We need a heavy-lift firefighting hexacopter, about 100 a year. The customer is a hire firm that lends equipment to fire brigades, so it will be flown by crews who met it that morning, in gloves, and thrown back in a van afterwards. It carries two of the standard 25 kg dry-powder canisters and drops them one at a time into a burning floor or a patch of forest. The canister is given: 280 mm diameter, 664 mm long, with a round 8 mm hanging bar whose centre is 698 mm above the nose tip. Losing power must never drop one, and it must hang on through a 3 g jolt.

It has to hover for 20 minutes with both canisters aboard. The rotors must stay inside a 4 m circle, because crews launch from car parks. Packed down, without canisters, it must stand on its own feet in a van bay 1.75 m square and 1.2 m high. Ready to fly but without canisters I want it under 70 kg, so four people can lift it. Expect -20 to 55 °C, rain, soot and powder. It will be put down hard, so it must take 0.7 m/s onto concrete fully loaded and fly again. Loading canisters, changing batteries and packing down all happen without tools, with the aircraft standing on the ground. The pilot needs a steerable zoom camera for aiming.

We're a machining and sheet-metal shop with a small assembly bench. We can't lay up or cut composites, so anything of that sort has to arrive finished.

## Design

I start with the weight, since everything hangs on it. My budget is 55 kg with batteries, or 105 kg with both canisters. Adding up the pieces in the metals we can cut gives nearer 63 kg, so I size the hover for 113 kg. At an assumed 8.4 g of lift per watt that takes 13.4 kW.

**Lift inside a 4 m circle**

Four 12-cell packs of 44.4 V and 30 Ah hold 5.33 kWh. Twenty minutes at 13.4 kW uses 4.5 kWh, or 84 %. Hover power goes roughly with the inverse of propeller diameter. A 36 in propeller would need about 16.4 kW and empty the packs in 19.5 minutes. A 50 in one would just fit the circle, but torque at equal thrust rises with diameter. With 44 in blades each rotor takes 2,233 W at 2,600 rpm; at 90 % motor efficiency that is 7.4 N m, and the motor is rated at 7.5 N m. A 50 in blade would ask for 8.4 N m. I take bought 44 in folding blades, 1,132 mm across. The corner rotors sit at 1,250 mm radius and the flank rotors at 1,156 mm, which leaves 74 mm between the closest tips.

For structure I use 370 N a rotor, twice the hover thrust. That needs about 14.8 N m against 15 N m peak. Both torques rest on the assumed lift per watt with 1 % in hand, so neither is shown; if it measures lower, the motor must grow. The packs give 600 A together and hover draws 302 A, so all six rotors at once can lift about 1.6 times the weight.

The rigid blades bend the shaft in forward flight, by an estimated 29 N m that reverses every turn. A 12 mm shaft would see 171 MPa before any stress raiser; 15 mm brings it to 88 MPa. So the 42CrMo4 shaft is 15 mm in the upper bearing and tapers to 12 mm below it.

**Arms that thrust holds shut**

The arms must fold. Folded upward, they would stand over 1.6 m high and miss the van bay, so they fold down by 80° about a pivot 39 mm below the tube's axis. Thrust then presses the two hinge sleeves together. The worst moment is on the flank arm: 370 N × 0.70 m = 259 N m. Taken between the pivot and the top of the sleeve, 67.5 mm apart, it puts 3.8 kN on the 8 mm pin, or 38 MPa in double shear. The latch carries only the arm's weight; lever and pin must still be worked out for that at 6 g on landing. It is an over-centre lever, kept down by a spring and blocked by a button that must be pressed first. Disc springs brake the hinge with 14 N m, so a released arm doesn't slam down. If it stops partway, it is pushed home by hand.

The arms are bought carbon tubes of 50 by 46 mm, drilled by their supplier. At the outer end of the root clamp the flank stub carries 370 N × 0.886 m = 328 N m, which is 94 MPa. Dog-point screws fix each tube's angle, so a knock can't twist a rotor out of level.

**A frame between two plates**

The roots are clamped between two laser-cut 7075 decks, 2 mm thick and 66 mm apart. Carbon plate would be lighter, but we can't cut it. Fourteen standoffs keep the upper deck from buckling. Two milled beams cross between the decks, one over each canister, and a bearer across each beam end stands over the leg's hangers. Landing loads so pass from leg to beam with little bending in the decks.

Two double-sized packs would weigh 9.8 kg each, and losing one would halve the supply. Four of 4.9 kg are easier to handle, and three still give 450 A. They slide down moulded liners onto keyed sockets, and a sprung pin clicks in when each is home. To remove one, the crew pulls its pin and pushes the pack up through a hand hole in its well.

**Two canisters, two decisions**

Stacked canisters would be about 1.4 m tall. I hang them in tandem, 197 mm either side of the centre. Dropping one leaves 25 × 9.81 × 0.197 = 48 N m, which the four corner rotors trim out with 11 N each.

An electromagnet would let go when the power does. I use a steel hook whose seat is centred 3.5 mm past its shaft, so the canister itself pulls it shut with 0.86 N m. With sliding friction and the return spring, opening takes about 1.9 N m, against the servo's 3.2 N m peak. The servo pushes through dogs with lost motion, so a canister lifted into place swings the hook aside without turning the servo. A rolled sleeve of 286 mm bore guides the fall, with 3 mm all round.

**Feet for hard ground**

Each landing frame is one bent 6061 tube, 25 by 2 mm. Its rail joins the front and rear feet, and a cross tube keeps the two sides from spreading. At 0.7 m/s I allow 6 g on 105 kg, or 1,550 N a foot. Nylon ties steady the canister rack against the rails and bend when the legs flex.

**Making a hundred a year**

Hinge halves, root clamps and motor mounts are sawn from extrusions and milled, since each is needed six or twelve times an aircraft. Plates are laser-cut. Small shaped fittings are printed in nylon powder and need no tool. End caps, controller saddles and pack liners repay a mould, and so have draft. The canopy is vacuum-formed from 3 mm ASA over one tool, with 2° of draft and arches open below, so it drops over the arms onto foam seals.

Stators, magnet rings, controllers, packs, main switch, radars, radio and the 10x zoom gimbal are bought. Arm leads run inside the tubes with slack at the fold, and rise into the controller short of the motor, clear of its shaft. Each arm has a 100 A fuse.

Assembly starts on the lower deck with beams, releases, wells and busbars. Stubs and the upper deck follow, then arms, landing gear, rack, canopy and blades. Two windows in the upper deck reach the board and fuses once the canopy is off.

**Check against the brief**

- Two canisters dropped separately and held without power: met. At 3 g a hook carries 735 N and its shaft sees about 45 MPa, where 303 stainless yields at 190: met by calculation.
- 20 minutes loaded: met by calculation in still air with warm packs. The lift per watt is to be tested; below 7.1 g the packs must grow. Packs at -20 °C will give less, so I supply a bought heated box for all four with each aircraft. It stands in the van and draws on the van's supply, and in frost the packs wait in it until they go in. It isn't in the model yet, and the buyer has still to say what the van can supply. How warm they have to be for 20 minutes is to be tested.
- 4 m circle: met, 3.63 m over the blade tips.
- Van bay: met, about 1.53 by 1.47 m and 1.08 m high, with the arms pushed fully home and the blades folded back along them.
- Under 70 kg: met on the 63 kg estimate, to be weighed. That is 8 kg over my own budget.
- 0.7 m/s landing: missed so far. At 113 kg the same 6 g comes to 1,660 N a foot, above the 1,550 N that I allowed. The landing frames must be worked out again for that, at the hangers and in the bends, with rail and cross tube holding the feet. A 2.5 mm wall would make them 18 % stronger for 0.65 kg more, but also 18 % stiffer, so they would land harder; the 6 g has to be worked out along with the wall. The model below doesn't have this yet, and the frames hold up the aircraft's release. After that the landing is to be tested.
- -20 to 55 °C, rain, soot and powder: to be tested. The motors hover almost at their rating, so a hot day is the case to watch: winding and pack temperatures at 55 °C must be worked out before release.
- No tools for canisters, packs and folding: met. The camera hangs in the front canister's way, so it must come off by one ring pin and a plug at each front reload. Packs are changed before the canisters go in, since a loaded canister's tail leaves only 22 mm for a hand under the well. Use in gloves by a new crew isn't shown: the safety pins' rings, 13.5 mm inside, must grow first, then such a crew must try it.
- Steerable zoom camera: missed so far for aiming straight down. It has 90° of pan each way and tilt to straight down, but there the front arming unit, reaching 9 mm past the camera's axis, blocks the view. Unit or camera must move.
- 100 a year: the processes suit it; assembly hours are not costed.

design.py (build123d, millimetres) builds the pieces and their assembly, and ends with product, the parts list, where each made piece names the folder of its shop programs. Its other words: bodies: what moves as one, the first standing still; joins: how the copies of a body hold; joints: a tree, each at 0 in the pose drawn; stops: copies that meet at the end of a range; followers: pushed along until they touch; springs: their two ends; cables: drawn only; order: each copy with the way it comes from, and how far; show: about six seconds of the product at work; yearly: how many are made in a year; spec: the ratings, loads, sizes and flows of such a product; drives: what moves each axis; tools: tool points with their payload; balances: it walks, flies, swims or balances. Part 1 of 5:

FILE: design.py
"""Heavy-lift firefighting hexacopter: six folding arms, four packs, two canisters on independent hooks. The nose points to -y."""

import math
from functools import cache

from build123d import *


# Arms, counted from the left flank toward the tail
ARM_Z = 833
ARM_ANGLES = (0, 60, 120, 180, 240, 300)
ARM_NAMES = ("left", "rear left", "rear right", "right", "front right", "front left")
ROTOR_R = {"flank": 1156, "corner": 1250}
FOLD_R = {"flank": 456, "corner": 578}
ROOT_R = {"flank": 230, "corner": 405}  # middle of the root clamps
BLADE_ANGLES = (49, 93, 91, 90, 92, 91)  # from each arm
TUBE_D, TUBE_BORE = 50, 46  # stock carbon tube
TUBE_SEAT = 50.06
TUBE_STOP = 6  # tube's end to the fold
TUBE_PAST = 20  # tube's end beyond the motor shaft
LOCK_D, LOCK_L, LOCK_DOG, LOCK_DOG_L = 4, 5, 2.5, 1.25  # ISO 4028 screws, whose dog points clock each tube in its fittings
LOCK_R = TUBE_D / 2 + LOCK_L - LOCK_DOG_L

# Centre frame
DECK_Z, DECK_T, DECK_GAP = 798, 2, 66
FLOOR_Z = DECK_Z + DECK_T
UPPER_Z = FLOOR_Z + DECK_GAP
ROOF_Z = UPPER_Z + DECK_T
DECK_INSET = 4.5
UPPER_PLAN = [(160, 386, 6), (189, 409, 8), (261, 367, 8), (236, 279, 20), (236, 120, 20), (282, 44, 10)]
ROOT_L, ROOT_W, ROOT_H = 80, 72, 32.5
ROOT_BOLT_X, ROOT_BOLT_Y = 29, 30
ROOT_SHELL_D, ROOT_POST = 57, 12
ROOT_WAIST, ROOT_WAIST_W, ROOT_WAIST_Z = 44, 58, 22
SERVICE_Y, SERVICE_WINDOW = 112.5, (290, 135, 20)  # over the converter board and over the busbars
BEAM_L, BEAM_T = 446, 10
BEAM_END_X, BEAM_MID_X, BEAM_TIE_Z = 212, 20, 9
BEAM_WINDOWS, BEAM_WINDOW = (62, 120, 178), (50, 50, 8)
BEARER_L, BEARER_WEB, BEARER_POCKET = 112, 2, (38, 56, 6.5)  # over both hangers of a leg; 1 m/s on hard ground shears its web with 40 MPa
STANDOFF_D, STANDOFF_THREAD = 10, 13
GROMMET_D, GROMMET_BORE, GROMMET_FLANGE = 19, 16, 22
PACK_LEAD_Y, SIDE_GROMMET, NOSE_GROMMET = 166, (170, 110), (0, -372)

# Canopy
CANOPY_PLAN = [(200, 418), (271, 377), (253, 279), (302, 84), (331, 46)]
NOSE_Y = CANOPY_PLAN[0][1]
CANOPY_TOP, CROWN_R = 958, 1450
CANOPY_WALL = 2.1  # drawn from 3 mm sheet
CANOPY_GAP = 0.5  # over what is screwed under the deck
CANOPY_DRAFT = 2
CANOPY_CORNER_R, CANOPY_WAIST_R, CANOPY_RIM_R = 18, 24, 7
BRIDGE_W, BRIDGE_Z, BRIDGE_LEAN, BRIDGE_R = 314, 918, 30, 14
SCOOP_X, SCOOP_Y, SCOOP_Z, SCOOP_SLOPE, SCOOP_LEAN = 150, 144, 925, 17.5, 48
GILLS, GILL_PITCH, GILL_X, GILL_L, GILL_SWEEP, GILL_R, GILL_H = 7, 39, 220, 72, 40, 7, 3.5
ARCH_D, MAST_HOLE, PACK_OPENING = 56, 18, (305, 95, 5.5)
NOSE_RADAR_W, NOSE_RADAR_H = 58, 41
LAMP_X, LAMP_W, LAMP_H = 139, 14, 34
RADAR_EYE_D, RADAR_EYES, LAMP_EYE_D, LAMP_EYES = 20, [(-11.5, 0), (11.5, 0)], 10, [(0, -8), (0, 8)]  # behind the bezels
NOSE_HOLES = [(RADAR_EYE_D + 0.5, RADAR_EYES), (LAMP_EYE_D + 0.5, [(x, y) for x in (-LAMP_X, LAMP_X) for _, y in LAMP_EYES])]
LUG_X, LUG_Y, LUG_W, LUG_H = 95, 402, 30, 22
SKIRT_SEAL_W, SKIRT_SEAL_H, SKIRT_BITE, ARCH_SEAL_W, ARCH_BITE, FOAM_T = 6, 4, 1, 64, 1.6, 6  # foam that the canopy's wall wedges onto
ARCH_SEAL_BORE, ARCH_SEAL_LOW = TUBE_D - 1, ARM_Z - FLOOR_Z - SKIRT_SEAL_H + 0.5
MAST_SEAL, BUNG_D, BUNG_X = (13.5, 30, 4), 47, 20
NOSE_PLUG, NOSE_PLUG_SIZE, NOSE_SOCKET_H, NOSE_SCREW_X, NOSE_FLANGE = (44, -401), (24, 14, 16), 14, 18, 2.5  # mates as the canopy is lowered

# Packs and wells
PACK_X, PACK_Y, PACK_L, PACK_W, PACK_H, PACK_TOP = 75, 278.5, 147, 88, 220, 932
PACK_Z = PACK_TOP - PACK_H
WELL_L, WELL_W, WELL_T, WELL_FLANGE = 300, 90, 1.5, 22
WELL_BACK = 60  # height of the side toward the middle
WELL_RIVET_X, WELL_RIVET_Y = 163, 28
SOCKET_L, SOCKET_W, SOCKET_H, SOCKET_Y, SOCKET_SCREW_X = 40, 22, 24, 32, 14
SOCKET_WINDOW, SOCKET_LEAD_Z, SOCKET_LEAD_IN = (26, 12), 14.5, 2.5
PACK_BLADE, PACK_TONGUE = (3, 14, 16), (2, 8, 10)  # power and data
CONTACT_X, CONTACT_Y, CONTACT_Z, CONTACT_H, CONTACT_WALL = 7, 1, 5, 13, 1.2  # 6 under the socket's face
CATCH_Z, CATCH_SEAT, CATCH_PIN, CATCH_OUT, CATCH_TRAVEL, CATCH_RAMP = 28, 8.3, 6.3, 7.9, 8, 18  # a sprung pin clicks into each pack when it is home
GRIP_Z, GRIP = 183, (70, 22, 6)  # finger recesses, just under the canopy's line
HAND_HOLE_Y, HAND_HOLE = -8, (96, 44, 14)  # a pack is pushed up through it, and it drains the well
LINER_T, LINER_R, LINER_PLAY, LINER_DRAFT, LINER_STEP, LINER_RAMP = 1.4, 3, 0.2, 0.55, 3.2, 5
DIVIDER_T, DIVIDER_H, SEAL_W, SEAL_T, SEAL_GAP, SEAL_Z = 2.6, 80, 5, 4, 3, 940

# Folding joint: x along the arm from the fold, z up from the tube's axis
SLEEVE_D, SLEEVE_L, SLEEVE_CORE = 57, 95, 49.2
KEEL_W, CREST_W, CREST_Z = 24.8, 14, 54
PIVOT_Z, EYE, HEEL = -39, 9, 11
FOLD = 80  # the corner arms then hang 35 clear of the landing feet
TONGUE_W, FRICTION_T, FORK_REACH = 12, 1, 22
FORK_GAP = TONGUE_W + 2 * FRICTION_T
PIN_SHOULDER, PIN_WASHER_T, DISCS, DISC_T, DISC_RISE = 30, 1.6, 3, 0.9, 0.1  # 3 kN on the fork brakes the arm with 14 N m
PINCH_X, PINCH_Z, PINCH_L, PINCH_LOW = 76, -34.3, 28, -40.5
SLIT, SAW_D, SAW_X, SAW_Z = 2, 63, 52, -50
SLOT_W, SLOT_H, INNER_SLOTS, OUTER_SLOTS = 4.4, 35, (23, 38, 53, 68), (25, 40, 55)
HINGE_LOCK_X = 81
LEVER_X, LEVER_Z, LEVER_W, LEVER_LIFT = -4.5, 49, 24, 25
LEVER_NOSE, LEVER_TOP, LEVER_LOW, LEVER_BOSS = -20.5, 57.5, 43, (89, 43)
LEVER_CHEEK, LEVER_EAR, LEVER_RAMP, LEVER_HOLLOW = 7.2, 29.5, 3, (61, 38, 18, 55)  # hollow: middle, length, width, roof
CREST_X, STRIKER_Z, STRIKER_PROUD, LEVER_PIN_SEAT = 20, 48, 2.6, 3.98  # the lever draws the fold 0.6 tight on the striker, and passes centre
STRIKER_X = CREST_X + STRIKER_PROUD
BUTTON_X, BUTTON_Z, BUTTON_D, BUTTON_PIN, BUTTON_OUT = 10.5, 39.5, 8, 6, 4.5  # safety catch
DISH_BALL, DISH_LAND = 20, 0.5  # a gloved fingertip follows the dish down, and pushes the pin clear of the ear
BUTTON_SEAT, BUTTON_HOLE, BUTTON_TRAVEL = BUTTON_D - 0.03, BUTTON_PIN + 0.4, BUTTON_OUT + 0.1
DISH_LOW = LEVER_CHEEK + DISH_LAND - DISH_BALL / 2 + math.sqrt(DISH_BALL**2 - BUTTON_HOLE**2) / 2
SPRING_X, SPRING_LOW, SPRING_HIGH, SPRING_D, SPRING_WIRE, SPRING_FREE = -13.5, 31, 55, 9, 1.4, 30  # 46 N, or 3.7 N at the lever's tip
CUTTER_R = 4.2
RELIEF_D, RELIEF_X = 6, 1.5  # between butt face and eye

# Rotor head: x along the arm from the motor shaft, z up from the tube's axis
MOUNT_D, MOUNT_IN, MOUNT_OUT, MOUNT_TOP, MOUNT_W, CHANNEL_W = 55, -66, 62, 38, 46, 26
MOUNT_KEEL_W, MOUNT_PINCH_Z, MOUNT_PINCH_X, KEEL_NOTCHES = 16, -34, (-44, -10, 24), (-19, 13)
MOUNT_POCKETS, MOUNT_POCKET_W, MOUNT_POCKET_Z = ((-47, 30), (45, 26)), 39, 28  # middle and length of each
MOUNT_LOCK_X = -56
MOTOR_SCREW_X, MOTOR_SCREW_Y = 24, 18
CAP_SCREW_X, CAP_SPIGOT, CAP_L, CAP_DIMPLE, GUARD_H = 56, 11, 16, 2.8, 13
NAV_LAMP_D = 26
MOTOR_D, BASE_D, BASE_T, PILOT_D, PILOT_H = 130, 126, 4, 36, 2
BASE_VENTS, BASE_VENT_R, BASE_VENT_W, BASE_VENT_ARC = 8, 49, 16, 18
BEARING_BORE, BEARING_D, BEARING_W, INNER_RING_D, WAVE_H = 12, 28, 8, 17.1, 1.4  # 6001 with C3 play below, for the tight seat
HIGH_BORE, HIGH_W, HIGH_INNER_D, RING_CORNER = 15, 7, 19.2, 0.3  # 6902 with C3 play above, where the rotor bends the shaft most
LOW_BEARING_Z, HIGH_BEARING_Z = 36, 66
CREEP_CORD, CREEP_GROOVE_D, CREEP_GROOVE_W = 1, 29.6, 1.4  # an O-ring keeps the floating outer ring from creeping round
STATOR_D, STATOR_Z, STATOR_H, STATOR_SLOTS, MAGNETS = 118, 51, 18, 36, 42
RING_Z, RING_TOP, RING_BORE = 46, 74, 125
BELL_LID, BELL_TOP, BELL_VENTS, BELL_VENT_W, BELL_RECESS = 80, 83, 20, 15, 119
FLANGE_D, FLANGE_T, FLANGE_FILLET, SHAFT_TOP, HUB_BORE = 39, 5, 1, 88, 12.02
HUB_SCREW_X, HUB_SCREW_Y = 13, 8
CLAMP_L, CLAMP_W, CLAMP_TOP, STEP_L, STEP_TOP = 118, 30, 95, 61.4, 100
BLADE_PIVOT, POST_D, BLADE_ROOT_T, BLADE_ROOT_W, BLADE_WASHER_T = 45, 14, 11, 28, 1
BLADE_DISC_T, BLADE_DISC_RISE = 0.8, 0.2  # 800 N on each root, or 1.4 N m of friction
BLADE_DISC_Z = CLAMP_TOP + BLADE_ROOT_T + 2 * BLADE_WASHER_T
COVER_Z, COVER_T, COVER_RECESS, COVER_SEAT = BLADE_DISC_Z + BLADE_DISC_T + BLADE_DISC_RISE, 7.5, (104, 16, 3), 1.5
POST_TOP = COVER_Z + COVER_SEAT  # the cover is bolted hard onto the posts
BLADE_FOLD = 91
# radius, leading edge, chord, thickness, camber, pitch in degrees
BLADE_SECTIONS = [(66, 13, 26, 8, 0, 0), (88, 21, 48, 7, 1, 5), (104, 29, 69, 6, 3, 8), (120, 32, 76, 6, 3.8, 9), (566, 13, 22, 2, 1.1, 5)]
ESC_IN, ESC_W, ESC_LOW, ESC_TOP = -212, 46, 24, 57
ESC_LUG_X, ESC_LUG_Y, ESC_LUG_T = (-172, -122), 29.6, 6
GLAND_X, GLAND_D, GLAND_LOW = -84, 20, 19  # the controller's leads go straight down into the tube
LEAD_LANES = [(9, -7), (-9, -7), (0, 4)]  # plus, minus and throttle in the tubes
SADDLE_X, SADDLE_TOP, SADDLE_WALL, SADDLE_BOSS, SADDLE_WINDOW = sum(ESC_LUG_X) / 2, ESC_LOW - 0.5, 2, 6.4, (16, 22, 4)
MOULD_DRAFT, SHUT_OFF = 1.5, 3

# Landing gear
LEG_D, LEG_WALL = 25, 2
LEG_BEND_R = 56  # the tightest that the tube bears
LEG_X, LEG_Z, LEG_END_Y, LEG_TOP_Y = 228, 775, 110, 355  # end
KNEE_X, KNEE_Z, FOOT_Y = 503, 178, 596
RAIL_X, RAIL_Y, RAIL_Z = 329, 449, 122
CROSS_TUBE_L = 2 * (RAIL_X - 14)
TEE_SCREWS = [(19.5, 12), (19.5, -12), (-34, 19.5), (-34, -19.5)]
TEE_PEG_X, TEE_PEG_D, TEE_PEG_H = -30, 8, 4  # pegs in the tees lock the cross tube, which keeps the legs from spreading
CROSS_HOLES = [(s * (RAIL_X + TEE_PEG_X), 0) for s in (1, -1)]
SPLIT = 0.5  # half of the gap in a split clamp
HANGER_L, HANGER_W, HANGER_BOLT_X, HANGER_FLANGE, HANGER_STEM, HANGER_LOW = 48, 24, 19, -15, 24, -45
SADDLE_SINK_D, SADDLE_SINK_Z = 10, 16  # for the screw into the leg bearer

# Canister rack
CAN_Y, CAN_D, CAN_NOSE, CAN_SHOULDER, CAN_TOP, CAN_LUG_Z, CAN_LUG_D = 197, 280, 26, 490, 690, 724, 8
ROD_D, ROD_WALL, ROD_Y, ROD_X, ROD_BEND_R = 16, 1, 50, 197, 40
ROD_SEAT = ROD_D + 0.2
ROD_LOW, ROD_KINK_LOW, ROD_KINK_HIGH, ROD_TOP, ROD_SCREW_Z = 112, 381, 431, 756, 743
GUIDE_D, GUIDE_T, GUIDE_LOW, GUIDE_TOP, GUIDE_GAP = 286, 1, 92, 300, 4
EAR_W, EAR_TOP, EAR_SLOTS, EAR_SLOT = 56, 385, (335, 362), (30, 9)
BAND_H, BAND_T, BAND_GAP = 26, 1.5, 42
BAND_RIVETS, SPINE_RIVET = (54, 126, 234, 306), 15  # degrees from the spine
RIVET_HOLE, RIVET_SINK = 3.2, 4.6  # flush inside, where the canister falls through
BAND_SLOTS, BAND_SLOT = (28, 45, 63, 81, 99, 117, 135, 153, 171, 189, 207, 225, 243, 261, 279, 297, 315, 332), (24, 4)
BAND_ZS = (GUIDE_LOW, GUIDE_TOP - BAND_H)
GUIDE_R = GUIDE_D / 2 + GUIDE_T
BAND_R = GUIDE_R + BAND_T
SPINE_W, SPINE_OUT, ARMING_Z, ARMING_SCREW_Z = 52, 172, 155, (132, 196)
ARMING_RISES = (0, 80)  # the rear unit passes over the cross tube with its sleeve standing on the floor
BAR_Z, BAR_T, BAR_FACE, PIN_THREAD, PIN_ENGAGED = 307, 12, 165, 14, 5
SHOE_X, SHOE_PLAY, SHOE_W, SHOE_RIVET, SHOE_GRIP = 150, 0.3, 44, 7, 5  # rivets in degrees from the ear's middle
FORK_W, FORK_X, SHOE_ENGAGED, SHOE_RIVET_Z = 14.4, 152, 6, 98
FOOT_LOW, FOOT_TOP, FOOT_BOSS, FOOT_ARM_T, FOOT_CORNER_R = 106, 135, 24, 10, 5.2
COLLAR_D, COLLAR_TOP = 20, 154
FOOT_WINDOWS = [(y, 125, 15) for y in (-22, 0, 22)]  # y, z, diameter
TIE_D, TIE_THREAD, TIE_SINK = 8, 15, 9
RAIL_CLAMP_H, RAIL_CLAMP_D, RAIL_CLAMP_T, RAIL_SCREW_Z, RAIL_PLATE_T = 42, 17, 8, 16.5, 6
RAIL_PLATE_X = RAIL_X - RAIL_CLAMP_D - RAIL_PLATE_T
TIE_L = RAIL_PLATE_X - ROD_X - FOOT_BOSS / 2
RADAR_PLATE, RADAR_X, RADAR_SCREW_Y = (100, 110, 2), 376, 30

# Release: x along the hook's shaft, z up from it
HOOK_Z, HOOK_T, HOOK_JAW, HOOK_HUB, HOOK_SWING = 742, 8, 10, 11, 45
HOOK_BIAS = 3.5  # the seat's centre lies past the shaft: 25 kg draw the hook shut with 0.86 N m, and must be lifted 1 mm to open it
HOOK_SEAT = math.hypot(HOOK_Z - CAN_LUG_Z, HOOK_BIAS) + CAN_LUG_D / 2
HOOK_LIP, HOOK_TIP_R, HOOK_THROAT, HOOK_BACK, LUG_OVERLIFT = 26, 1.5, 6, 60, 2  # lip and back in degrees round the seat
FLAG_W, FLAG_R, STOP_PIN_D, STOP_PIN_SEAT, STOP_PIN_L = 6, 28, 4, 3.98, 20  # the flag leaves its switch after 8 degrees, the lug its seat after 19
DOG_HEAD, DOG_PLAY = 5.5, 55  # the horn only pushes: a rising lug swings the hook aside without turning the servo
DOG_ROOM, DOG_DEPTH = 0.5, 3.3  # the dogs stay clear of the shaft's core, wherever the servo sits on its screws
COIL_WIRE, COIL_R, COIL_L, COIL_LEG = 1.2, 5.2, 8.4, 10  # shuts the hook with 0.1 N m
HOOK_SHAFT_D, HOOK_BUSH_D = 8, 10
CHEEK_IN, CHEEK_OUT, CHEEK_LOW, RELEASE_W, RELEASE_FLANGE = 4.4, 11.4, -21, 30, 8
LUG_SLOT = CAN_LUG_D + 1
LUG_RISE, SEAT_END = LUG_OVERLIFT + (LUG_SLOT - CAN_LUG_D) / 2, 20  # to the roof of its slot; degrees through which the opening hook lifts it
SEAT_LIFT = HOOK_BIAS * math.radians(SEAT_END)
FUNNEL_THROAT, FUNNEL_MOUTH, FUNNEL_LOW, FUNNEL_WALL, FUNNEL_SCREW_X, FUNNEL_SCREW_Z = (38, LUG_SLOT), (64, 44), -33, 3, 8, -14
SERVO_WALL = (29, 35)
SERVO_HOLES = [(y, z) for y in (-5, 5) for z in (-14.65, 34.85)]  # standard servo: ear holes 49.5 x 10
SERVO_X = SERVO_WALL[1] + 2.5
HORN_D, HORN_T, HORN_FACE, DOG_GAP = 20, 3, 20, 0.4  # standard servo: 25-tooth disc horn
HORN_R = 7  # standard servo: M3 on a 14 circle
HORN_HOLES = [(HORN_R, 0), (-HORN_R, 0)]
DROP, LOAD_LIFT = CAN_LUG_Z - GUIDE_LOW + 20, CAN_NOSE - 1
SENSOR_Z, SAFETY_HOLE, SAFETY_LOCKED, SAFETY_STOWED = 19, 5.2, (-5.8, 25), (6, 38)
STOP_PIN, COIL_HOLE = ((FLAG_W + STOP_PIN_D) / 2, 25), (-COIL_R, COIL_LEG)
COIL_X = -CHEEK_OUT - 0.2
COIL_SCREW_X = COIL_X - COIL_L - 3

# Gimbal and antennas
CAMERA = (0, -422, 668)
BRACKET_W, BRACKET_Y, BRACKET_T = 136, (-476, -345), 4
BRACKET_SCREWS = [(x, y) for x in (-50, 50) for y in (-354, -376)]
GIMBAL_SCREWS = [(x, y) for x in (-56, 56) for y in (-426, -460)]
KEYHOLE_D, KEYHOLE_W, KEYHOLE_L = 7.6, 4.3, 8  # the gimbal slides forward and drops out when its pin is pulled
GIMBAL_PIN = (34, -438)
ANTENNA_R, ANTENNA_SEAT, WHIP_Y, WHIP_SEAT = 348, 32, 10, -42
COAX, COAX_YS, COAX_Z = 2, (16, WHIP_Y, -WHIP_Y), -27.5  # the antennas' leads, under the stub
MAST, MAST_SOCKET_TOP, MAST_TOP = (-194.5, 367), 915, 1082
MAST_D, MAST_SCREW_X, MAST_SPIGOT, MAST_KEY, MAST_SHOULDER, MAST_NUT = 14, 11, (9, 9), 3.3, (12, 3), (17, 7)  # keyed, so that the compass keeps its heading

# Electrics
SWITCH_Y, SWITCH_BASE, SWITCH_BODY, SWITCH_PAD_X = 135, (96, 80, 6), (48, 72, 40), 36
SWITCH_SCREWS = [(x, y) for x in (-40, 40) for y in (-32, 32)]
BUS_W, BUS_T, BUS_END, BUS_HOLES, BUS_SCREW_X = 15, 5, 9, (62, 77, 92, 107, 122, 137), 149  # the packs' bar and the motors' bar, each side of the switch
RETURN_Y, RETURN_HOLES, RETURN_SCREW_X = 62, (20, 38, 56, 74, 92, 110), 122
FUSE_PITCH, FUSE_T, LUG_T, LUG_REACH, LUG_HIGH = 30, 0.8, 1.6, 11, 14  # MIDI fuse: M5 holes 30 apart
POST_Y = SWITCH_Y - FUSE_PITCH
FUSE_POST_AF, FUSE_POST_L, FUSE_POST_PROUD, SPRING_WASHER = 10, 12, 2, (11, 1.2)  # lug and fuse are clamped on brass alone, with 64 MPa
FUSE_XS = (122, 137, 62, 77, 92, 107, -137)  # the six arms, and the converter board
RETURN_XS = (92, 110, -110, -92, -56, 74, -74)
PACK_PLUS_XS, PACK_MINUS_XS = (-77, -92, -122, -62), (38, -38, -20, 56)
CARRIER_L, CARRIER_Y, CARRIER_T, CARRIER_H, BARRIER_Y = 314, (50, 146), 1.5, 14, 82
CARRIER_SCREWS = [(x, BARRIER_Y) for x in (-148, -56, 56, 148)]
BUS_SCREWS = [(s * x, y) for x, y in ((BUS_SCREW_X, SWITCH_Y), (RETURN_SCREW_X, RETURN_Y)) for s in (1, -1)]
BUS_Z = FLOOR_Z + CARRIER_H
BOARD_L, BOARD_W, BOARD_T, BOARD_Y, BOARD_STANDOFF = 240, 104, 1.6, -101, 8
BOARD_HOLES = [(x, y) for x in (-115, -45, 45, 115) for y in (-47, 47)]
PLUGS = {  # on the converter board
    "supply": (-90, 45), "rear servo": (-64, 46), "rear arming unit": (-28, 46), "rear switch": (24, 46), "stop": (62, 46), "radio": (98, 46),
    "gimbal": (114, -31), "left lamp": (114, -16), "front servo": (114, -2), "terrain radar": (114, 14), "payload socket": (114, 31),
    "obstacle radar": (-114, -31), "right lamp": (-114, -16), "front switch": (-114, -2), "front arming unit": (-114, 14),
    "5 V A": (-22, -46), "signals": (0, -46), "5 V B": (22, -46),
}
DAMPERS, DAMPER_H = [(x, y) for x in (-35, 35) for y in (-22, 22)], 12
RADIO, RADIO_SIZE, RADIO_SCREW_Y = (185, 88), (56, 84, 16), 32
ARMING_SWITCH, PAYLOAD_SOCKET, UNDER_SCREW_Y = (256, -197), (268, -92), 22
PACK_WIRE, ARM_WIRE = 6.5, 5.5  # 8 and 10 AWG, silicone
ARM_LEADS = (ARM_WIRE, ARM_WIRE, 3.5)

PITCH = {2.5: 0.45, 3: 0.5, 4: 0.7, 5: 0.8, 6: 1.0, 8: 1.25}
CLEAR = {3: 3.4, 4: 4.5, 5: 5.5, 6: 6.6, 8: 8.5}
PILOT_HOLE = 2.3  # for 2.9 mm screws in plastic
UP, DOWN = (Align.CENTER, Align.CENTER, Align.MIN), (Align.CENTER, Align.CENTER, Align.MAX)
SIDES = (1, -1)


def sin(degrees):
    return math.sin(math.radians(degrees))


def cos(degrees):
    return math.cos(math.radians(degrees))


def tan(degrees):
    return math.tan(math.radians(degrees))


def facing(point, way, across=None):
    """A place whose z axis points that way."""
    return Location(Plane(origin=point, z_dir=way, x_dir=across))


def outline(plane, *corners):
    """A face through corners (u, v) or (u, v, radius)."""
    face = Face(Wire.make_polygon([c[:2] for c in corners]))
    for u, v, radius in (c for c in corners if len(c) == 3):
        face = face.fillet_2d(radius, [face.vertices().sort_by_distance((u, v, 0))[0]])
    return plane * (face if face.normal_at().Z > 0 else -face)


def disc(plane, radius):
    return plane * Face(Wire.make_circle(radius))


def mirrored(half):
    """Corners on the side u > 0, followed by their images."""
    return [*half, *((-u, *rest) for u, *rest in half[::-1])]


def all_round(quarter):
    return mirrored([*quarter, *((u, -v, *rest) for u, v, *rest in quarter[::-1])])[::-1]


def four(x, y):
    return [(a * x, b * y) for a in SIDES for b in SIDES]


def turned(*corners):
    """A solid of revolution about z through corners (r, z)."""
    return Solid.revolve(outline(Plane.XZ, *corners), 360, Axis.Z)


@cache
def tapped(d, depth):
    """A blind tapped hole below z = 0, with the tap drill's run-on and point."""
    core, low = (d - PITCH[d]) / 2, -depth - 2 * PITCH[d]
    return turned((0, 0), (d / 2, 0), (d / 2, -depth), (core, -depth), (core, low), (0, low - core * tan(20)))


@cache
def lead_in(d, size=0.5):
    """The chamfer at the mouth of a bore below z = 0."""
    return turned((0, 0), (d / 2 + size, 0), (d / 2, -size), (0, -size))


def creases(shape, keep):
    """The sharp edges of a shape whose middles pass the test."""
    faces = {}
    for face in shape.faces():
        for edge in face.edges():
            faces.setdefault(edge, []).append(face)
    return [e for e, f in faces.items() if len(f) == 2 and keep(e @ 0.5) and f[0].normal_at(e @ 0.5).get_angle(f[1].normal_at(e @ 0.5)) > 3]


def kind(k):
    return "corner" if ARM_ANGLES[k] % 180 else "flank"


def along_arm(k, radius):
    return Location((0, 0, ARM_Z), (0, 0, ARM_ANGLES[k])) * Pos(radius, 0, 0)


def plan(place, *point):
    return tuple((place * Pos(*point)).position)[:2]


ARMS = range(6)
ROOTS = [along_arm(k, ROOT_R[kind(k)]) for k in ARMS]
ROOT_BOLTS = [plan(at, x, y, 0) for at in ROOTS for x, y in four(ROOT_BOLT_X, ROOT_BOLT_Y)]
GROMMETS = four(PACK_X, PACK_LEAD_Y) + four(*SIDE_GROMMET) + [NOSE_GROMMET]
HANGERS = [(s * LEG_X, e * CAN_Y + d * ROD_Y) for s in SIDES for e in (-1, 1) for d in (-1, 1)]
BEARER_SCREWS = HANGERS + four(LEG_X, CAN_Y)
BEAM_SCREWS = four(BEAM_END_X, CAN_Y) + four(BEAM_MID_X, CAN_Y)
STAYS = [(s * x, 0) for x in (40, 115) for s in SIDES] + four(120, 216) + four(82, 356) + [(0, s * 338) for s in SIDES]  # with them the upper deck buckles at over 1.7 times peak thrust
HANGER_NUTS = [(x + s * HANGER_BOLT_X, y) for x, y in HANGERS for s in SIDES]
MAST_SCREWS = [(MAST[0] + s * MAST_SCREW_X, MAST[1]) for s in SIDES]
NOSE_SCREWS = [(NOSE_PLUG[0] + s * NOSE_SCREW_X, NOSE_PLUG[1]) for s in SIDES]
WELL_RIVETS = [(x, e * PACK_Y + y) for e in (-1, 1) for x, y in four(WELL_RIVET_X, WELL_RIVET_Y)]
UNDER_SCREWS = [(x, y + s * UNDER_SCREW_Y) for x, y in (ARMING_SWITCH, PAYLOAD_SOCKET) for s in SIDES]
RADIO_SCREWS = [(RADIO[0], RADIO[1] + s * RADIO_SCREW_Y) for s in SIDES]
LINER_ROOM = LINER_T + LINER_PLAY + (ROOF_Z - DECK_Z) * tan(LINER_DRAFT)
LINER_HOLE = (WELL_L + 2 * LINER_ROOM, WELL_W + 2 * LINER_ROOM, LINER_R + LINER_ROOM)
SEAL_INSIDE = LINER_STEP + (SEAL_Z - DECK_Z) * tan(LINER_DRAFT)
ANTENNA_SEATS = [Pos(0, 0, ANTENNA_SEAT), *(facing((0, s * WHIP_Y, WHIP_SEAT), (0, 0, -1)) for s in SIDES)]
NOSE_WALL = facing((0, -NOSE_Y + (ARM_Z - DECK_Z) * tan(CANOPY_DRAFT), ARM_Z), (0, -cos(CANOPY_DRAFT), sin(CANOPY_DRAFT)), (1, 0, 0))
LEG_PATH = [(LEG_X, -LEG_END_Y, LEG_Z), (LEG_X, -LEG_TOP_Y, LEG_Z), (KNEE_X, -FOOT_Y, KNEE_Z), (KNEE_X, -FOOT_Y, LEG_D / 2), (RAIL_X, -FOOT_Y, LEG_D / 2), (RAIL_X, -RAIL_Y, RAIL_Z)]
LEG_PATH += [(x, -y, z) for x, y, z in LEG_PATH[::-1]]
ROD_PATH = [(ROD_X, 0, ROD_LOW), (ROD_X, 0, ROD_KINK_LOW), (LEG_X, 0, ROD_KINK_HIGH), (LEG_X, 0, ROD_TOP)]


# ---------------------------------------------------------------- canopy and centre frame

SCOOP_FLOOR = Plane(origin=(SCOOP_X, 0, SCOOP_Z), x_dir=(cos(SCOOP_SLOPE), 0, -sin(SCOOP_SLOPE)), z_dir=(sin(SCOOP_SLOPE), 0, cos(SCOOP_SLOPE)))


@cache
def canopy_crown(inset):
    """The crown, with the bridge over nose and tail."""
    with BuildPart() as bridge:
        top, foot = BRIDGE_W / 2 - inset * tan(45 - BRIDGE_LEAN / 2), 60
        extrude(outline(Plane.XZ, *mirrored([(top, BRIDGE_Z - inset, BRIDGE_R - inset), (top + foot * tan(BRIDGE_LEAN), BRIDGE_Z - inset - foot)])), 460, both=True)
    with BuildPart() as crown:
        with Locations(Location((0, 0, CANOPY_TOP - CROWN_R), (0, 90, 0))):
            Sphere(CROWN_R - inset)
        Box(800, 1000, CANOPY_TOP + 10, align=UP, mode=Mode.INTERSECT)
        add(bridge.part)
        Box(680, 900, CANOPY_TOP + 10, align=UP, mode=Mode.INTERSECT)
        fillet(creases(crown.part, lambda p: abs(p.X) < 220 and abs(p.Y) < 449 and p.Z > DECK_Z), 6 + inset)
    return crown.part


def canopy_roof(inset):
    """The crown with a scoop in each flank."""
    with BuildPart() as scoop:
        floor = SCOOP_FLOOR.offset(-inset)
        with BuildSketch(floor):
            Polygon((0, SCOOP_Y), (0, -SCOOP_Y), (220, -SCOOP_Y - 214), (220, SCOOP_Y + 214), align=None)
            if inset:
                offset(amount=inset * tan(45 - SCOOP_LEAN / 2), kind=Kind.INTERSECTION)
        extrude(amount=70)
        draft([f for f in scoop.faces() if abs(f.normal_at().dot(floor.z_dir)) < 0.1], floor, -SCOOP_LEAN)
        fillet([e for e in scoop.edges() if abs(e.tangent_at().dot(floor.z_dir)) > 0.3], 24 + inset)
        fillet(min(scoop.faces(), key=lambda f: f.normal_at().dot(floor.z_dir)).edges(), 5 + inset)
    with BuildPart() as roof:
        add(canopy_crown(inset))
        with PolarLocations(0, 2):
            add(scoop.part, mode=Mode.SUBTRACT)
        fillet(creases(roof.part, lambda p: 120 < abs(p.X) < 339 and abs(p.Y) < 400 and p.Z > DECK_Z), 10 - inset)
    return roof.part


@cache
def canopy_body(inset, skirt=0):
    """The canopy as a solid: its outside, or with the wall as inset the former that it is drawn over."""
    base = Plane.XY.offset(DECK_Z - skirt)
    with BuildPart() as gill:
        reach = GILL_R - inset
        extrude(disc(Plane.YZ, reach), GILL_L / 2 - GILL_R, both=True)
        with Locations(*[Location((s * (GILL_L / 2 - GILL_R), 0, 0), (0, 90, 0)) for s in SIDES]):
            Sphere(reach)
    with BuildPart() as body:
        with BuildSketch(base):
            Polygon(*all_round(CANOPY_PLAN), align=None)
            if inset or skirt:
                offset(amount=skirt * tan(CANOPY_DRAFT) - inset, kind=Kind.INTERSECTION)
        extrude(amount=skirt + 180)
        draft(body.faces().filter_by(Plane.XY, reverse=True), base, CANOPY_DRAFT)
        fillet([e for e in body.edges() if abs(e.tangent_at().Z) > 0.9 and not 60 < abs(e.center().Y) < 300], CANOPY_CORNER_R - inset)
        fillet([e for e in body.edges() if abs(e.tangent_at().Z) > 0.9 and 60 < abs(e.center().Y) < 300], CANOPY_WAIST_R + inset)
        add(canopy_roof(inset), mode=Mode.INTERSECT)
        fillet(creases(body.part, lambda p: p.Z > DECK_Z + 1), CANOPY_RIM_R - inset)
        along = (GILL_X - SCOOP_X) / cos(SCOOP_SLOPE)
        with Locations(*[Rot(0, 0, 90 - 90 * s) * SCOOP_FLOOR.location * Location((along, (i - GILLS // 2) * GILL_PITCH, GILL_H - GILL_R), (0, 0, -s * GILL_SWEEP)) for s in SIDES for i in range(GILLS)]):
            add(gill.part)
    return body.part


def make_canopy():
    with BuildPart() as canopy:
        add(canopy_body(0))
        add(canopy_body(CANOPY_WALL, 10), mode=Mode.SUBTRACT)
        with BuildSketch(Plane.XY.offset(ROOF_Z)):
            with Locations((0, PACK_Y), (0, -PACK_Y)):
                RectangleRounded(*PACK_OPENING)
            with Locations(MAST):
                Circle(MAST_HOLE / 2)
        extrude(amount=100, mode=Mode.SUBTRACT)
        for k in ARMS:  # arches, open below, that drop over the arms
            with BuildSketch(Plane(along_arm(k, FOLD_R[kind(k)] - 140) * Rot(0, 90, 0))):
                with Locations((ARCH_D / 2, 0)):
                    SlotCenterToCenter(ARCH_D, ARCH_D)
            extrude(amount=40, mode=Mode.SUBTRACT)
        split(bisect_by=Plane.XY.offset(DECK_Z + CANOPY_GAP))
        for d, places in NOSE_HOLES:
            with Locations(*[NOSE_WALL * Pos(*place) for place in places]):
                Hole(d / 2, 6)
    return canopy.part


def make_canopy_lug():
    wall = NOSE_Y - CANOPY_WALL - DECK_T * tan(CANOPY_DRAFT) - LUG_Y - 0.1
    step, over = wall - SKIRT_SEAL_W, SKIRT_SEAL_H + 0.5  # it bridges the skirt's seal
    with BuildPart() as lug:
        extrude(outline(Plane.YZ, (-7, 0), (step, 0), (step, over), (wall - over * tan(CANOPY_DRAFT), over), (wall - LUG_H * tan(CANOPY_DRAFT), LUG_H), (wall - 4, LUG_H), (2, 11), (-7, 11, 2)), LUG_W / 2, both=True)
        Cylinder(2.5, 9, align=UP, mode=Mode.SUBTRACT)  # M4 heat-set insert
    return lug.part


def canopy_plan(inset):
    with BuildSketch() as shape:
        Polygon(*all_round(CANOPY_PLAN), align=None)
        offset(amount=-inset, kind=Kind.INTERSECTION)
        fillet([v for v in shape.vertices() if not 60 < abs(v.Y) < 300], CANOPY_CORNER_R - inset)
        fillet([v for v in shape.vertices() if 60 < abs(v.Y) < 300], CANOPY_WAIST_R + inset)
    return shape.sketch


def make_skirt_seal():
    """Round the lower deck's rim."""
    outside = CANOPY_WALL + (DECK_T + SKIRT_SEAL_H) * tan(CANOPY_DRAFT) - SKIRT_BITE
    with BuildPart() as seal:
        extrude(canopy_plan(outside), SKIRT_SEAL_H)
        extrude(canopy_plan(outside + SKIRT_SEAL_W), SKIRT_SEAL_H, mode=Mode.SUBTRACT)
    return seal.part


def make_arch_seal(of):
    """A collar on the stub that closes the canopy's arch from inside; on the flanks it grips the antennas' leads. Flat in x and y, y up."""
    with BuildPart() as seal:
        with BuildSketch():
            Circle(ARCH_SEAL_W / 2)
            split(bisect_by=Plane.XZ, keep=Keep.BOTTOM)
            Rectangle(ARCH_SEAL_W, ARCH_SEAL_LOW, align=(Align.CENTER, Align.MAX))
            Circle(ARCH_SEAL_BORE / 2, mode=Mode.SUBTRACT)
            if of == "flank":
                with Locations(*[(y, COAX_Z - COAX) for y in COAX_YS]):
                    SlotCenterToCenter(2 * COAX, COAX, rotation=90, mode=Mode.SUBTRACT)
        extrude(amount=FOAM_T)
    return seal.part


def make_stub_bung():
    """Closes the arm's bore round its three leads."""
    with BuildPart() as bung:
        with BuildSketch():
            Circle(BUNG_D / 2)
            for lane, d in zip(LEAD_LANES, ARM_LEADS):
                with Locations(lane):
                    Circle(d / 2, mode=Mode.SUBTRACT)
        extrude(amount=FOAM_T)
    return bung.part


def deck_holes():
    """What both decks have, by diameter."""
    return [(CLEAR[5], ROOT_BOLTS + STAYS + BEAM_SCREWS + BEARER_SCREWS)]


def make_lower_deck():  # laser-cut 7075 plate
    holes = deck_holes() + [
        (CLEAR[5], HANGER_NUTS),
        (CLEAR[4], four(LUG_X, LUG_Y) + BRACKET_SCREWS + UNDER_SCREWS + [(x, SWITCH_Y + y) for x, y in SWITCH_SCREWS]),
        (CLEAR[3], CARRIER_SCREWS + NOSE_SCREWS),
        (4.1, WELL_RIVETS),
        (4.2, [(x, BOARD_Y + y) for x, y in BOARD_HOLES]),
        (10, [ARMING_SWITCH, PAYLOAD_SOCKET]),
        (GROMMET_D, GROMMETS),
    ]
    with BuildPart() as deck:
        with BuildSketch():
            add(canopy_plan(DECK_INSET))
            with Locations((0, PACK_Y), (0, -PACK_Y)):
                RectangleRounded(*LINER_HOLE, mode=Mode.SUBTRACT)
            for d, places in holes:
                with Locations(*places):
                    Circle(d / 2, mode=Mode.SUBTRACT)
        extrude(amount=DECK_T)
    return deck.part


def make_upper_deck():  # laser-cut 7075 plate
    holes = deck_holes() + [(CLEAR[3], DAMPERS + RADIO_SCREWS + MAST_SCREWS)]
    with BuildPart() as deck:
        with BuildSketch():
            add(outline(Plane.XY, *all_round(UPPER_PLAN)))
            with Locations((0, PACK_Y), (0, -PACK_Y)):
                RectangleRounded(*LINER_HOLE, mode=Mode.SUBTRACT)
            with Locations((0, SERVICE_Y), (0, -SERVICE_Y)):
                RectangleRounded(*SERVICE_WINDOW, mode=Mode.SUBTRACT)
            for d, places in holes:
                with Locations(*places):
                    Circle(d / 2, mode=Mode.SUBTRACT)
        extrude(amount=DECK_T)
    return deck.part


def make_payload_beam():
    with BuildPart() as beam:
        with BuildSketch(Plane.XZ):
            Rectangle(BEAM_L, DECK_GAP)
            with Locations(*[(s * x, 0) for x in BEAM_WINDOWS for s in SIDES]):
                RectangleRounded(*BEAM_WINDOW, mode=Mode.SUBTRACT)
            SlotOverall(BEAM_WINDOW[1], 24, rotation=90, mode=Mode.SUBTRACT)
        extrude(amount=BEAM_T / 2, both=True)
        with Locations(*[facing((x, 0, z), (0, 0, z)) for at in (BEAM_END_X, BEAM_MID_X) for x, z in four(at, DECK_GAP / 2)]):
            add(tapped(5, 12), mode=Mode.SUBTRACT)
        with Locations(*[facing((x, 0, z), (x, 0, 0)) for x, z in four(BEAM_L / 2, BEAM_TIE_Z)]):
            add(tapped(5, 12), mode=Mode.SUBTRACT)
    return beam.part


def make_leg_bearer():
    """Stands across a beam's end, over the leg: it leads both hangers' loads into the beam, and their moment into both decks as shear."""
    with BuildPart() as bearer:
        Box(BEAM_T, BEARER_L, DECK_GAP)
        with BuildSketch(Plane.YZ.offset(BEAM_T / 2)):
            with Locations(*[(s * ROD_Y / 2, 0) for s in SIDES]):
                RectangleRounded(*BEARER_POCKET)
        extrude(amount=BEARER_WEB - BEAM_T, mode=Mode.SUBTRACT)
        with Locations(*[facing((0, y, s * DECK_GAP / 2), (0, 0, s)) for y in (-ROD_Y, 0, ROD_Y) for s in SIDES]):
            add(tapped(5, 12), mode=Mode.SUBTRACT)
        with Locations(*[facing((0, 0, s * BEAM_TIE_Z), (1, 0, 0)) for s in SIDES]):
            Hole(CLEAR[5] / 2)
    return bearer.part


def root_section():
    with BuildSketch(Plane.YZ) as section:
        Circle(ROOT_SHELL_D / 2)
        with Locations(*[(s * (ROOT_W - ROOT_POST) / 2, SPLIT) for s in SIDES]):
            Rectangle(ROOT_POST, ROOT_H, align=(Align.CENTER, Align.MIN))
        fillet([v for v in section.vertices() if 5 < v.Y < ROOT_SHELL_D / 2], 2)
        Circle(TUBE_D / 2, mode=Mode.SUBTRACT)
        with Locations((0, SPLIT)):
            Rectangle(ROOT_W, ROOT_H, align=(Align.CENTER, Align.MIN), mode=Mode.INTERSECT)
    return section.sketch


def make_root_clamp():
    with BuildPart() as clamp:
        extrude(root_section(), ROOT_L / 2, both=True)
        with BuildSketch():
            with Locations(*[(0, s * (ROOT_WAIST_W / 2 + 10)) for s in SIDES]):
                RectangleRounded(ROOT_WAIST, 20, 6.5)
        extrude(amount=ROOT_W, mode=Mode.SUBTRACT)
        with Locations(*[(0, s * (ROOT_W - ROOT_POST) / 2, ROOT_WAIST_Z) for s in SIDES]):
            Box(ROOT_WAIST, ROOT_POST + 2, ROOT_H, align=UP, mode=Mode.SUBTRACT)
        with Locations(*four(ROOT_BOLT_X, ROOT_BOLT_Y)):
            Hole(CLEAR[5] / 2)
        Hole(LOCK_D / 2)
    return clamp.part


def make_deck_standoff():
    r = STANDOFF_D / 2
    with BuildPart() as standoff:
        add(turned((0, 0), (r - 0.5, 0), (r, 0.5), (r, DECK_GAP - 0.5), (r - 0.5, DECK_GAP), (0, DECK_GAP)))
        with Locations(facing((0, 0, 0), (0, 0, -1)), Pos(0, 0, DECK_GAP)):
            add(tapped(5, STANDOFF_THREAD), mode=Mode.SUBTRACT)
    return standoff.part


def make_battery_well():
    """A folded tray under the lower deck; z = 0 is its floor's upper face, +y is toward the aircraft's middle."""
    t, r, high = WELL_T, WELL_T, DECK_Z - PACK_Z
    x, y = WELL_L / 2, WELL_W / 2
    with BuildPart() as well:
        ends = [(x + t, -t, r + t), (x + t, high - t, r), (x + WELL_FLANGE, high - t), (x + WELL_FLANGE, high), (x, high, r + t), (x, 0, r)]
        extrude(outline(Plane.XZ, *ends, *[(-u, *rest) for u, *rest in ends[::-1]]), y - r - t, both=True)
        side = lambda s, top: [(s * (y + t), -t, r + t), (s * (y + t), top), (s * y, top), (s * y, 0, r)]
        extrude(outline(Plane.YZ, *side(1, WELL_BACK), *side(-1, high - 1)[::-1]), x - r - t, both=True)
        with Locations(*[(u, v, high) for u, v in four(WELL_RIVET_X, WELL_RIVET_Y)]):
            Hole(4.1 / 2, 2 * t)
        with Locations(*[(s * PACK_X + d * SOCKET_SCREW_X, SOCKET_Y) for s in SIDES for d in SIDES]):
            Hole(CLEAR[3] / 2, 2 * t)
        with Locations(facing((0, 0, CATCH_Z), (1, 0, 0))):
            Hole(CATCH_SEAT / 2)
        with BuildSketch():
            with Locations(*[(s * PACK_X, HAND_HOLE_Y) for s in SIDES]):
                RectangleRounded(*HAND_HOLE)
        extrude(amount=-t, mode=Mode.SUBTRACT)
        with BuildSketch(Plane.XZ):
            with Locations(*[(s * PACK_X, SOCKET_LEAD_Z) for s in SIDES]):
                RectangleRounded(*SOCKET_WINDOW, 4)
        extrude(amount=-WELL_W, mode=Mode.SUBTRACT)
    return well.part


def liner_plan(grown, z, drafted=True):
    grown += drafted * (z - DECK_Z) * tan(LINER_DRAFT)
    with BuildSketch(Plane.XY.offset(z - PACK_Z)) as section:
        RectangleRounded(WELL_L + 2 * grown, WELL_W + 2 * grown, LINER_R + grown)
    return section.sketch


def under_canopy(inset):
    """The crown, about the front well's floor."""
    return Pos(0, PACK_Y, -PACK_Z) * canopy_crown(inset)


def liner_shafts():
    """The room of both packs, each side of the divider."""
    with BuildPart() as shafts:
        loft([liner_plan(0, DECK_Z), liner_plan(0, ROOF_Z), liner_plan(LINER_STEP, ROOF_Z + LINER_RAMP), liner_plan(LINER_STEP, CANOPY_TOP)], ruled=True)
        low = DECK_Z - PACK_Z
        divider = mirrored([(DIVIDER_T / 2, low), (DIVIDER_T / 2 - DIVIDER_H * tan(LINER_DRAFT), low + DIVIDER_H)])
        extrude(outline(Plane.XZ, *divider), WELL_W, both=True, mode=Mode.SUBTRACT)
    return shafts.part


def make_pack_liner():
    """Guides both packs, and leads what runs in beside them through both decks. About the well's floor."""
    with BuildPart() as liner:
        loft([liner_plan(LINER_T, z) for z in (DECK_Z, ROOF_Z)], ruled=True)
        loft([liner_plan(LINER_T + LINER_STEP, z) for z in (ROOF_Z, CANOPY_TOP)], ruled=True)
        with BuildPart():  # the flange that carries the seal
            extrude(liner_plan(SEAL_INSIDE + SEAL_W, ROOF_Z, drafted=False), CANOPY_TOP - ROOF_Z)
            add(under_canopy(CANOPY_WALL + SEAL_GAP + LINER_T), mode=Mode.SUBTRACT)
        add(liner_shafts(), mode=Mode.SUBTRACT)
        add(under_canopy(CANOPY_WALL + SEAL_GAP), mode=Mode.INTERSECT)
    return liner.part

def make_liner_seal():
    with BuildPart() as seal:
        extrude(liner_plan(SEAL_INSIDE + SEAL_W, ROOF_Z, drafted=False), CANOPY_TOP - ROOF_Z)
        extrude(liner_plan(SEAL_INSIDE, ROOF_Z, drafted=False), CANOPY_TOP - ROOF_Z, mode=Mode.SUBTRACT)
        add(under_canopy(CANOPY_WALL + SEAL_GAP - SEAL_T), mode=Mode.INTERSECT)
        add(under_canopy(CANOPY_WALL + SEAL_GAP), mode=Mode.SUBTRACT)
    return seal.part


def copper_bar(start, end, holes):
    """Along x, with holes (diameter, places)."""
    with BuildPart() as bar:
        with BuildSketch():
            with Locations(((start + end) / 2, 0)):
                RectangleRounded(end - start, BUS_W, 3)
            for d, places in holes:
                with Locations(*[(x, 0) for x in places]):
                    Circle(d / 2, mode=Mode.SUBTRACT)
        extrude(amount=BUS_T)
    return bar.part


def make_busbar():
    return copper_bar(SWITCH_PAD_X - BUS_END, BUS_SCREW_X + 6, [(CLEAR[8], [SWITCH_PAD_X]), (5, BUS_HOLES), (CLEAR[3], [BUS_SCREW_X])])


def make_return_bar():
    end = RETURN_SCREW_X + 6
    return copper_bar(-end, end, [(5, [s * x for x in RETURN_HOLES for s in SIDES]), (CLEAR[3], [s * RETURN_SCREW_X for s in SIDES])])


def make_busbar_carrier():
    posts = [(x, POST_Y) for x in FUSE_XS]
    with BuildPart() as carrier:
        with BuildSketch():
            with Locations((0, sum(CARRIER_Y) / 2)):
                RectangleRounded(CARRIER_L, CARRIER_Y[1] - CARRIER_Y[0], 4)
            with Locations((0, SWITCH_Y)):
                RectangleRounded(SWITCH_BASE[0] + 2, SWITCH_BASE[1] + 2, 3, mode=Mode.SUBTRACT)
        extrude(amount=CARRIER_T)
        with Locations((0, BARRIER_Y)):  # between plus and minus
            Box(CARRIER_L - 4, 2, CARRIER_H + BUS_T + 3, align=UP)
        with Locations(*BUS_SCREWS, *CARRIER_SCREWS, (0, RETURN_Y)):
            Cylinder(4.5, CARRIER_H, align=UP)
        with BuildSketch():
            with Locations(*posts):
                RegularPolygon(FUSE_POST_AF / 2 + 3, 6, major_radius=False, rotation=30)
        extrude(amount=CARRIER_H + BUS_T - FUSE_POST_PROUD)
        with BuildSketch(Plane.XY.offset(CARRIER_H + BUS_T - FUSE_POST_L)):  # sockets that keep the posts from turning
            with Locations(*posts):
                RegularPolygon(FUSE_POST_AF / 2 + 0.15, 6, major_radius=False, rotation=30)
        extrude(amount=FUSE_POST_L, mode=Mode.SUBTRACT)
        with Locations(*[(x, y, CARRIER_H) for x, y in BUS_SCREWS]):
            Hole(PILOT_HOLE / 2, CARRIER_H - 2)
        with Locations(*CARRIER_SCREWS):
            Hole(PILOT_HOLE / 2, CARRIER_H - 1)
    return carrier.part


def make_converter_board():
    with BuildPart() as board:
        with BuildSketch():
            RectangleRounded(BOARD_L, BOARD_W, 3)
            with Locations(*BOARD_HOLES):
                Circle(1.6, mode=Mode.SUBTRACT)
        extrude(amount=BOARD_T)
    return board.part


# ---------------------------------------------------------------- folding joint


def hinge_section():
    """The solid extrusion that both halves are cut from."""
    with BuildSketch(Plane.YZ) as section:
        Circle(SLEEVE_D / 2)
        Rectangle(CREST_W, CREST_Z + 1, align=(Align.CENTER, Align.MIN))
        Rectangle(KEEL_W, HEEL - PIVOT_Z + 1, align=(Align.CENTER, Align.MAX))
    return section.sketch


def hinge_half(way, crest, eye, slots):
    """A sleeve from the fold along way * x. crest and eye: its lugs above and below, from the sleeve's far end toward the fold and back."""
    r, end = SLEEVE_D / 2, way * SLEEVE_L
    near, far = way * (PINCH_X - PINCH_L / 2), way * (PINCH_X + PINCH_L / 2)
    pinch = [(near, -r, CUTTER_R), (near, PINCH_LOW, 3), (far, PINCH_LOW, 3), (far, -r, CUTTER_R)]
    with BuildPart() as half:
        extrude(hinge_section(), SLEEVE_L + 20, both=True)
        extrude(outline(Plane.XZ, (end, r), *crest, *eye, *pinch, (end, -r)), SLEEVE_D, both=True, mode=Mode.INTERSECT)
        with Locations(facing((end, 0, 0), (way, 0, 0), (0, 1, 0))):
            Cylinder(SLEEVE_CORE / 2, SLEEVE_L + 20, align=DOWN, mode=Mode.SUBTRACT)
            Cylinder(TUBE_SEAT / 2, SLEEVE_L - TUBE_STOP, align=DOWN, mode=Mode.SUBTRACT)
            add(lead_in(TUBE_SEAT, 0.8), mode=Mode.SUBTRACT)
        with BuildSketch(Plane.XZ):
            with Locations(*[(way * x, 0) for x in slots]):
                SlotOverall(SLOT_H, SLOT_W, rotation=90)
            with Locations((way * HINGE_LOCK_X, 0)):
                Circle(LOCK_D / 2)
        extrude(amount=SLEEVE_D, both=True, mode=Mode.SUBTRACT)
        with BuildSketch(Plane.XZ):
            with Locations((way * (SAW_X + SLEEVE_L / 2), SAW_Z)):
                SlotCenterToCenter(SLEEVE_L, SAW_D)
        extrude(amount=SLIT / 2, both=True, mode=Mode.SUBTRACT)
        with Locations(facing((-way * RELIEF_X, 0, -r), (0, 1, 0))):
            Hole(RELIEF_D / 2)
        with Locations(facing((way * PINCH_X, 0, PINCH_Z), (0, 1, 0))):
            Cylinder(CLEAR[5] / 2, KEEL_W, align=UP, mode=Mode.SUBTRACT)
            Cylinder(2.5, KEEL_W, align=DOWN, mode=Mode.SUBTRACT)
    return half.part


def make_inner_hinge():
    r, under = SLEEVE_D / 2, CREST_Z - LEVER_Z
    ridge = (LEVER_X - under * sin(LEVER_LIFT), LEVER_Z + under * cos(LEVER_LIFT))
    crest = [(-27, r, CUTTER_R), (ridge[0] - 13.5, ridge[1] - 13.5 * tan(LEVER_LIFT), 1), ridge, (0, ridge[1])]  # its slope stops the lifted lever
    eye = [(0, PIVOT_Z + EYE), (EYE, PIVOT_Z + EYE, 6), (EYE, PIVOT_Z - EYE, 8), (-7, PIVOT_Z - EYE, 8), (-16, -r, CUTTER_R)]
    with BuildPart() as hinge:
        add(hinge_half(-1, crest, eye, INNER_SLOTS))
        with BuildSketch(Plane.XZ):
            with Locations((0, -r - SAW_D / 2)):
                SlotCenterToCenter(2 * FORK_REACH, SAW_D)
        extrude(amount=FORK_GAP / 2, both=True, mode=Mode.SUBTRACT)
        with Locations(facing((0, 0, PIVOT_Z), (0, 1, 0))):
            Hole(8.02 / 2)  # 8 mm shoulder screw
        with Locations(facing((LEVER_X, 0, LEVER_Z), (0, 1, 0))):
            Hole(4.05 / 2)
        with Locations((SPRING_X, 0, SPRING_LOW)):
            Cylinder(SPRING_D / 2 + 0.3, CREST_Z, align=UP, mode=Mode.SUBTRACT)
    return hinge.part


def make_outer_hinge():
    r = SLEEVE_D / 2
    heel = lambda s: ((PIVOT_Z + r) * sin(FOLD) - s * cos(FOLD), PIVOT_Z - (PIVOT_Z + r) * cos(FOLD) - s * sin(FOLD))  # meets the inner sleeve when folded
    crest = [(CREST_X + 9, r, CUTTER_R), (CREST_X, 40, CUTTER_R), (CREST_X, CREST_Z - 2.5), (CREST_X - 2.5, CREST_Z), (0, CREST_Z, 2)]
    eye = [(0, PIVOT_Z + EYE), (-6, PIVOT_Z + EYE, 5), heel(3), (heel(HEEL + 1)[0], PIVOT_Z - HEEL, 1), (6, PIVOT_Z - HEEL, 8), (16, -r, CUTTER_R)]
    with BuildPart() as hinge:
        add(hinge_half(1, crest, eye, OUTER_SLOTS))
        with Locations(*[(0, s * (TONGUE_W + KEEL_W) / 2, -r) for s in SIDES]):
            Box(2 * FORK_REACH + 8, KEEL_W, SLEEVE_D, align=DOWN, mode=Mode.SUBTRACT)
        with Locations(facing((0, 0, PIVOT_Z), (0, 1, 0))):
            Hole(5)  # H7, for the bush
        with Locations(facing((0, 0, STRIKER_Z), (1, 0, 0))):
            Cylinder(2.5, CREST_X + 1, align=UP, mode=Mode.SUBTRACT)  # the striker is set from the butt face
        with Locations(facing((BUTTON_X, 0, BUTTON_Z), (0, 1, 0))):
            Hole(BUTTON_SEAT / 2)
        with Locations(facing((BUTTON_X, CREST_W / 2, BUTTON_Z), (0, 1, 0))):
            add(lead_in(BUTTON_SEAT, 0.4), mode=Mode.SUBTRACT)
        with Locations(*[facing((0, s * TONGUE_W / 2, PIVOT_Z), (0, s, 0)) for s in SIDES]):
            add(lead_in(10, 0.4), mode=Mode.SUBTRACT)
    return hinge.part
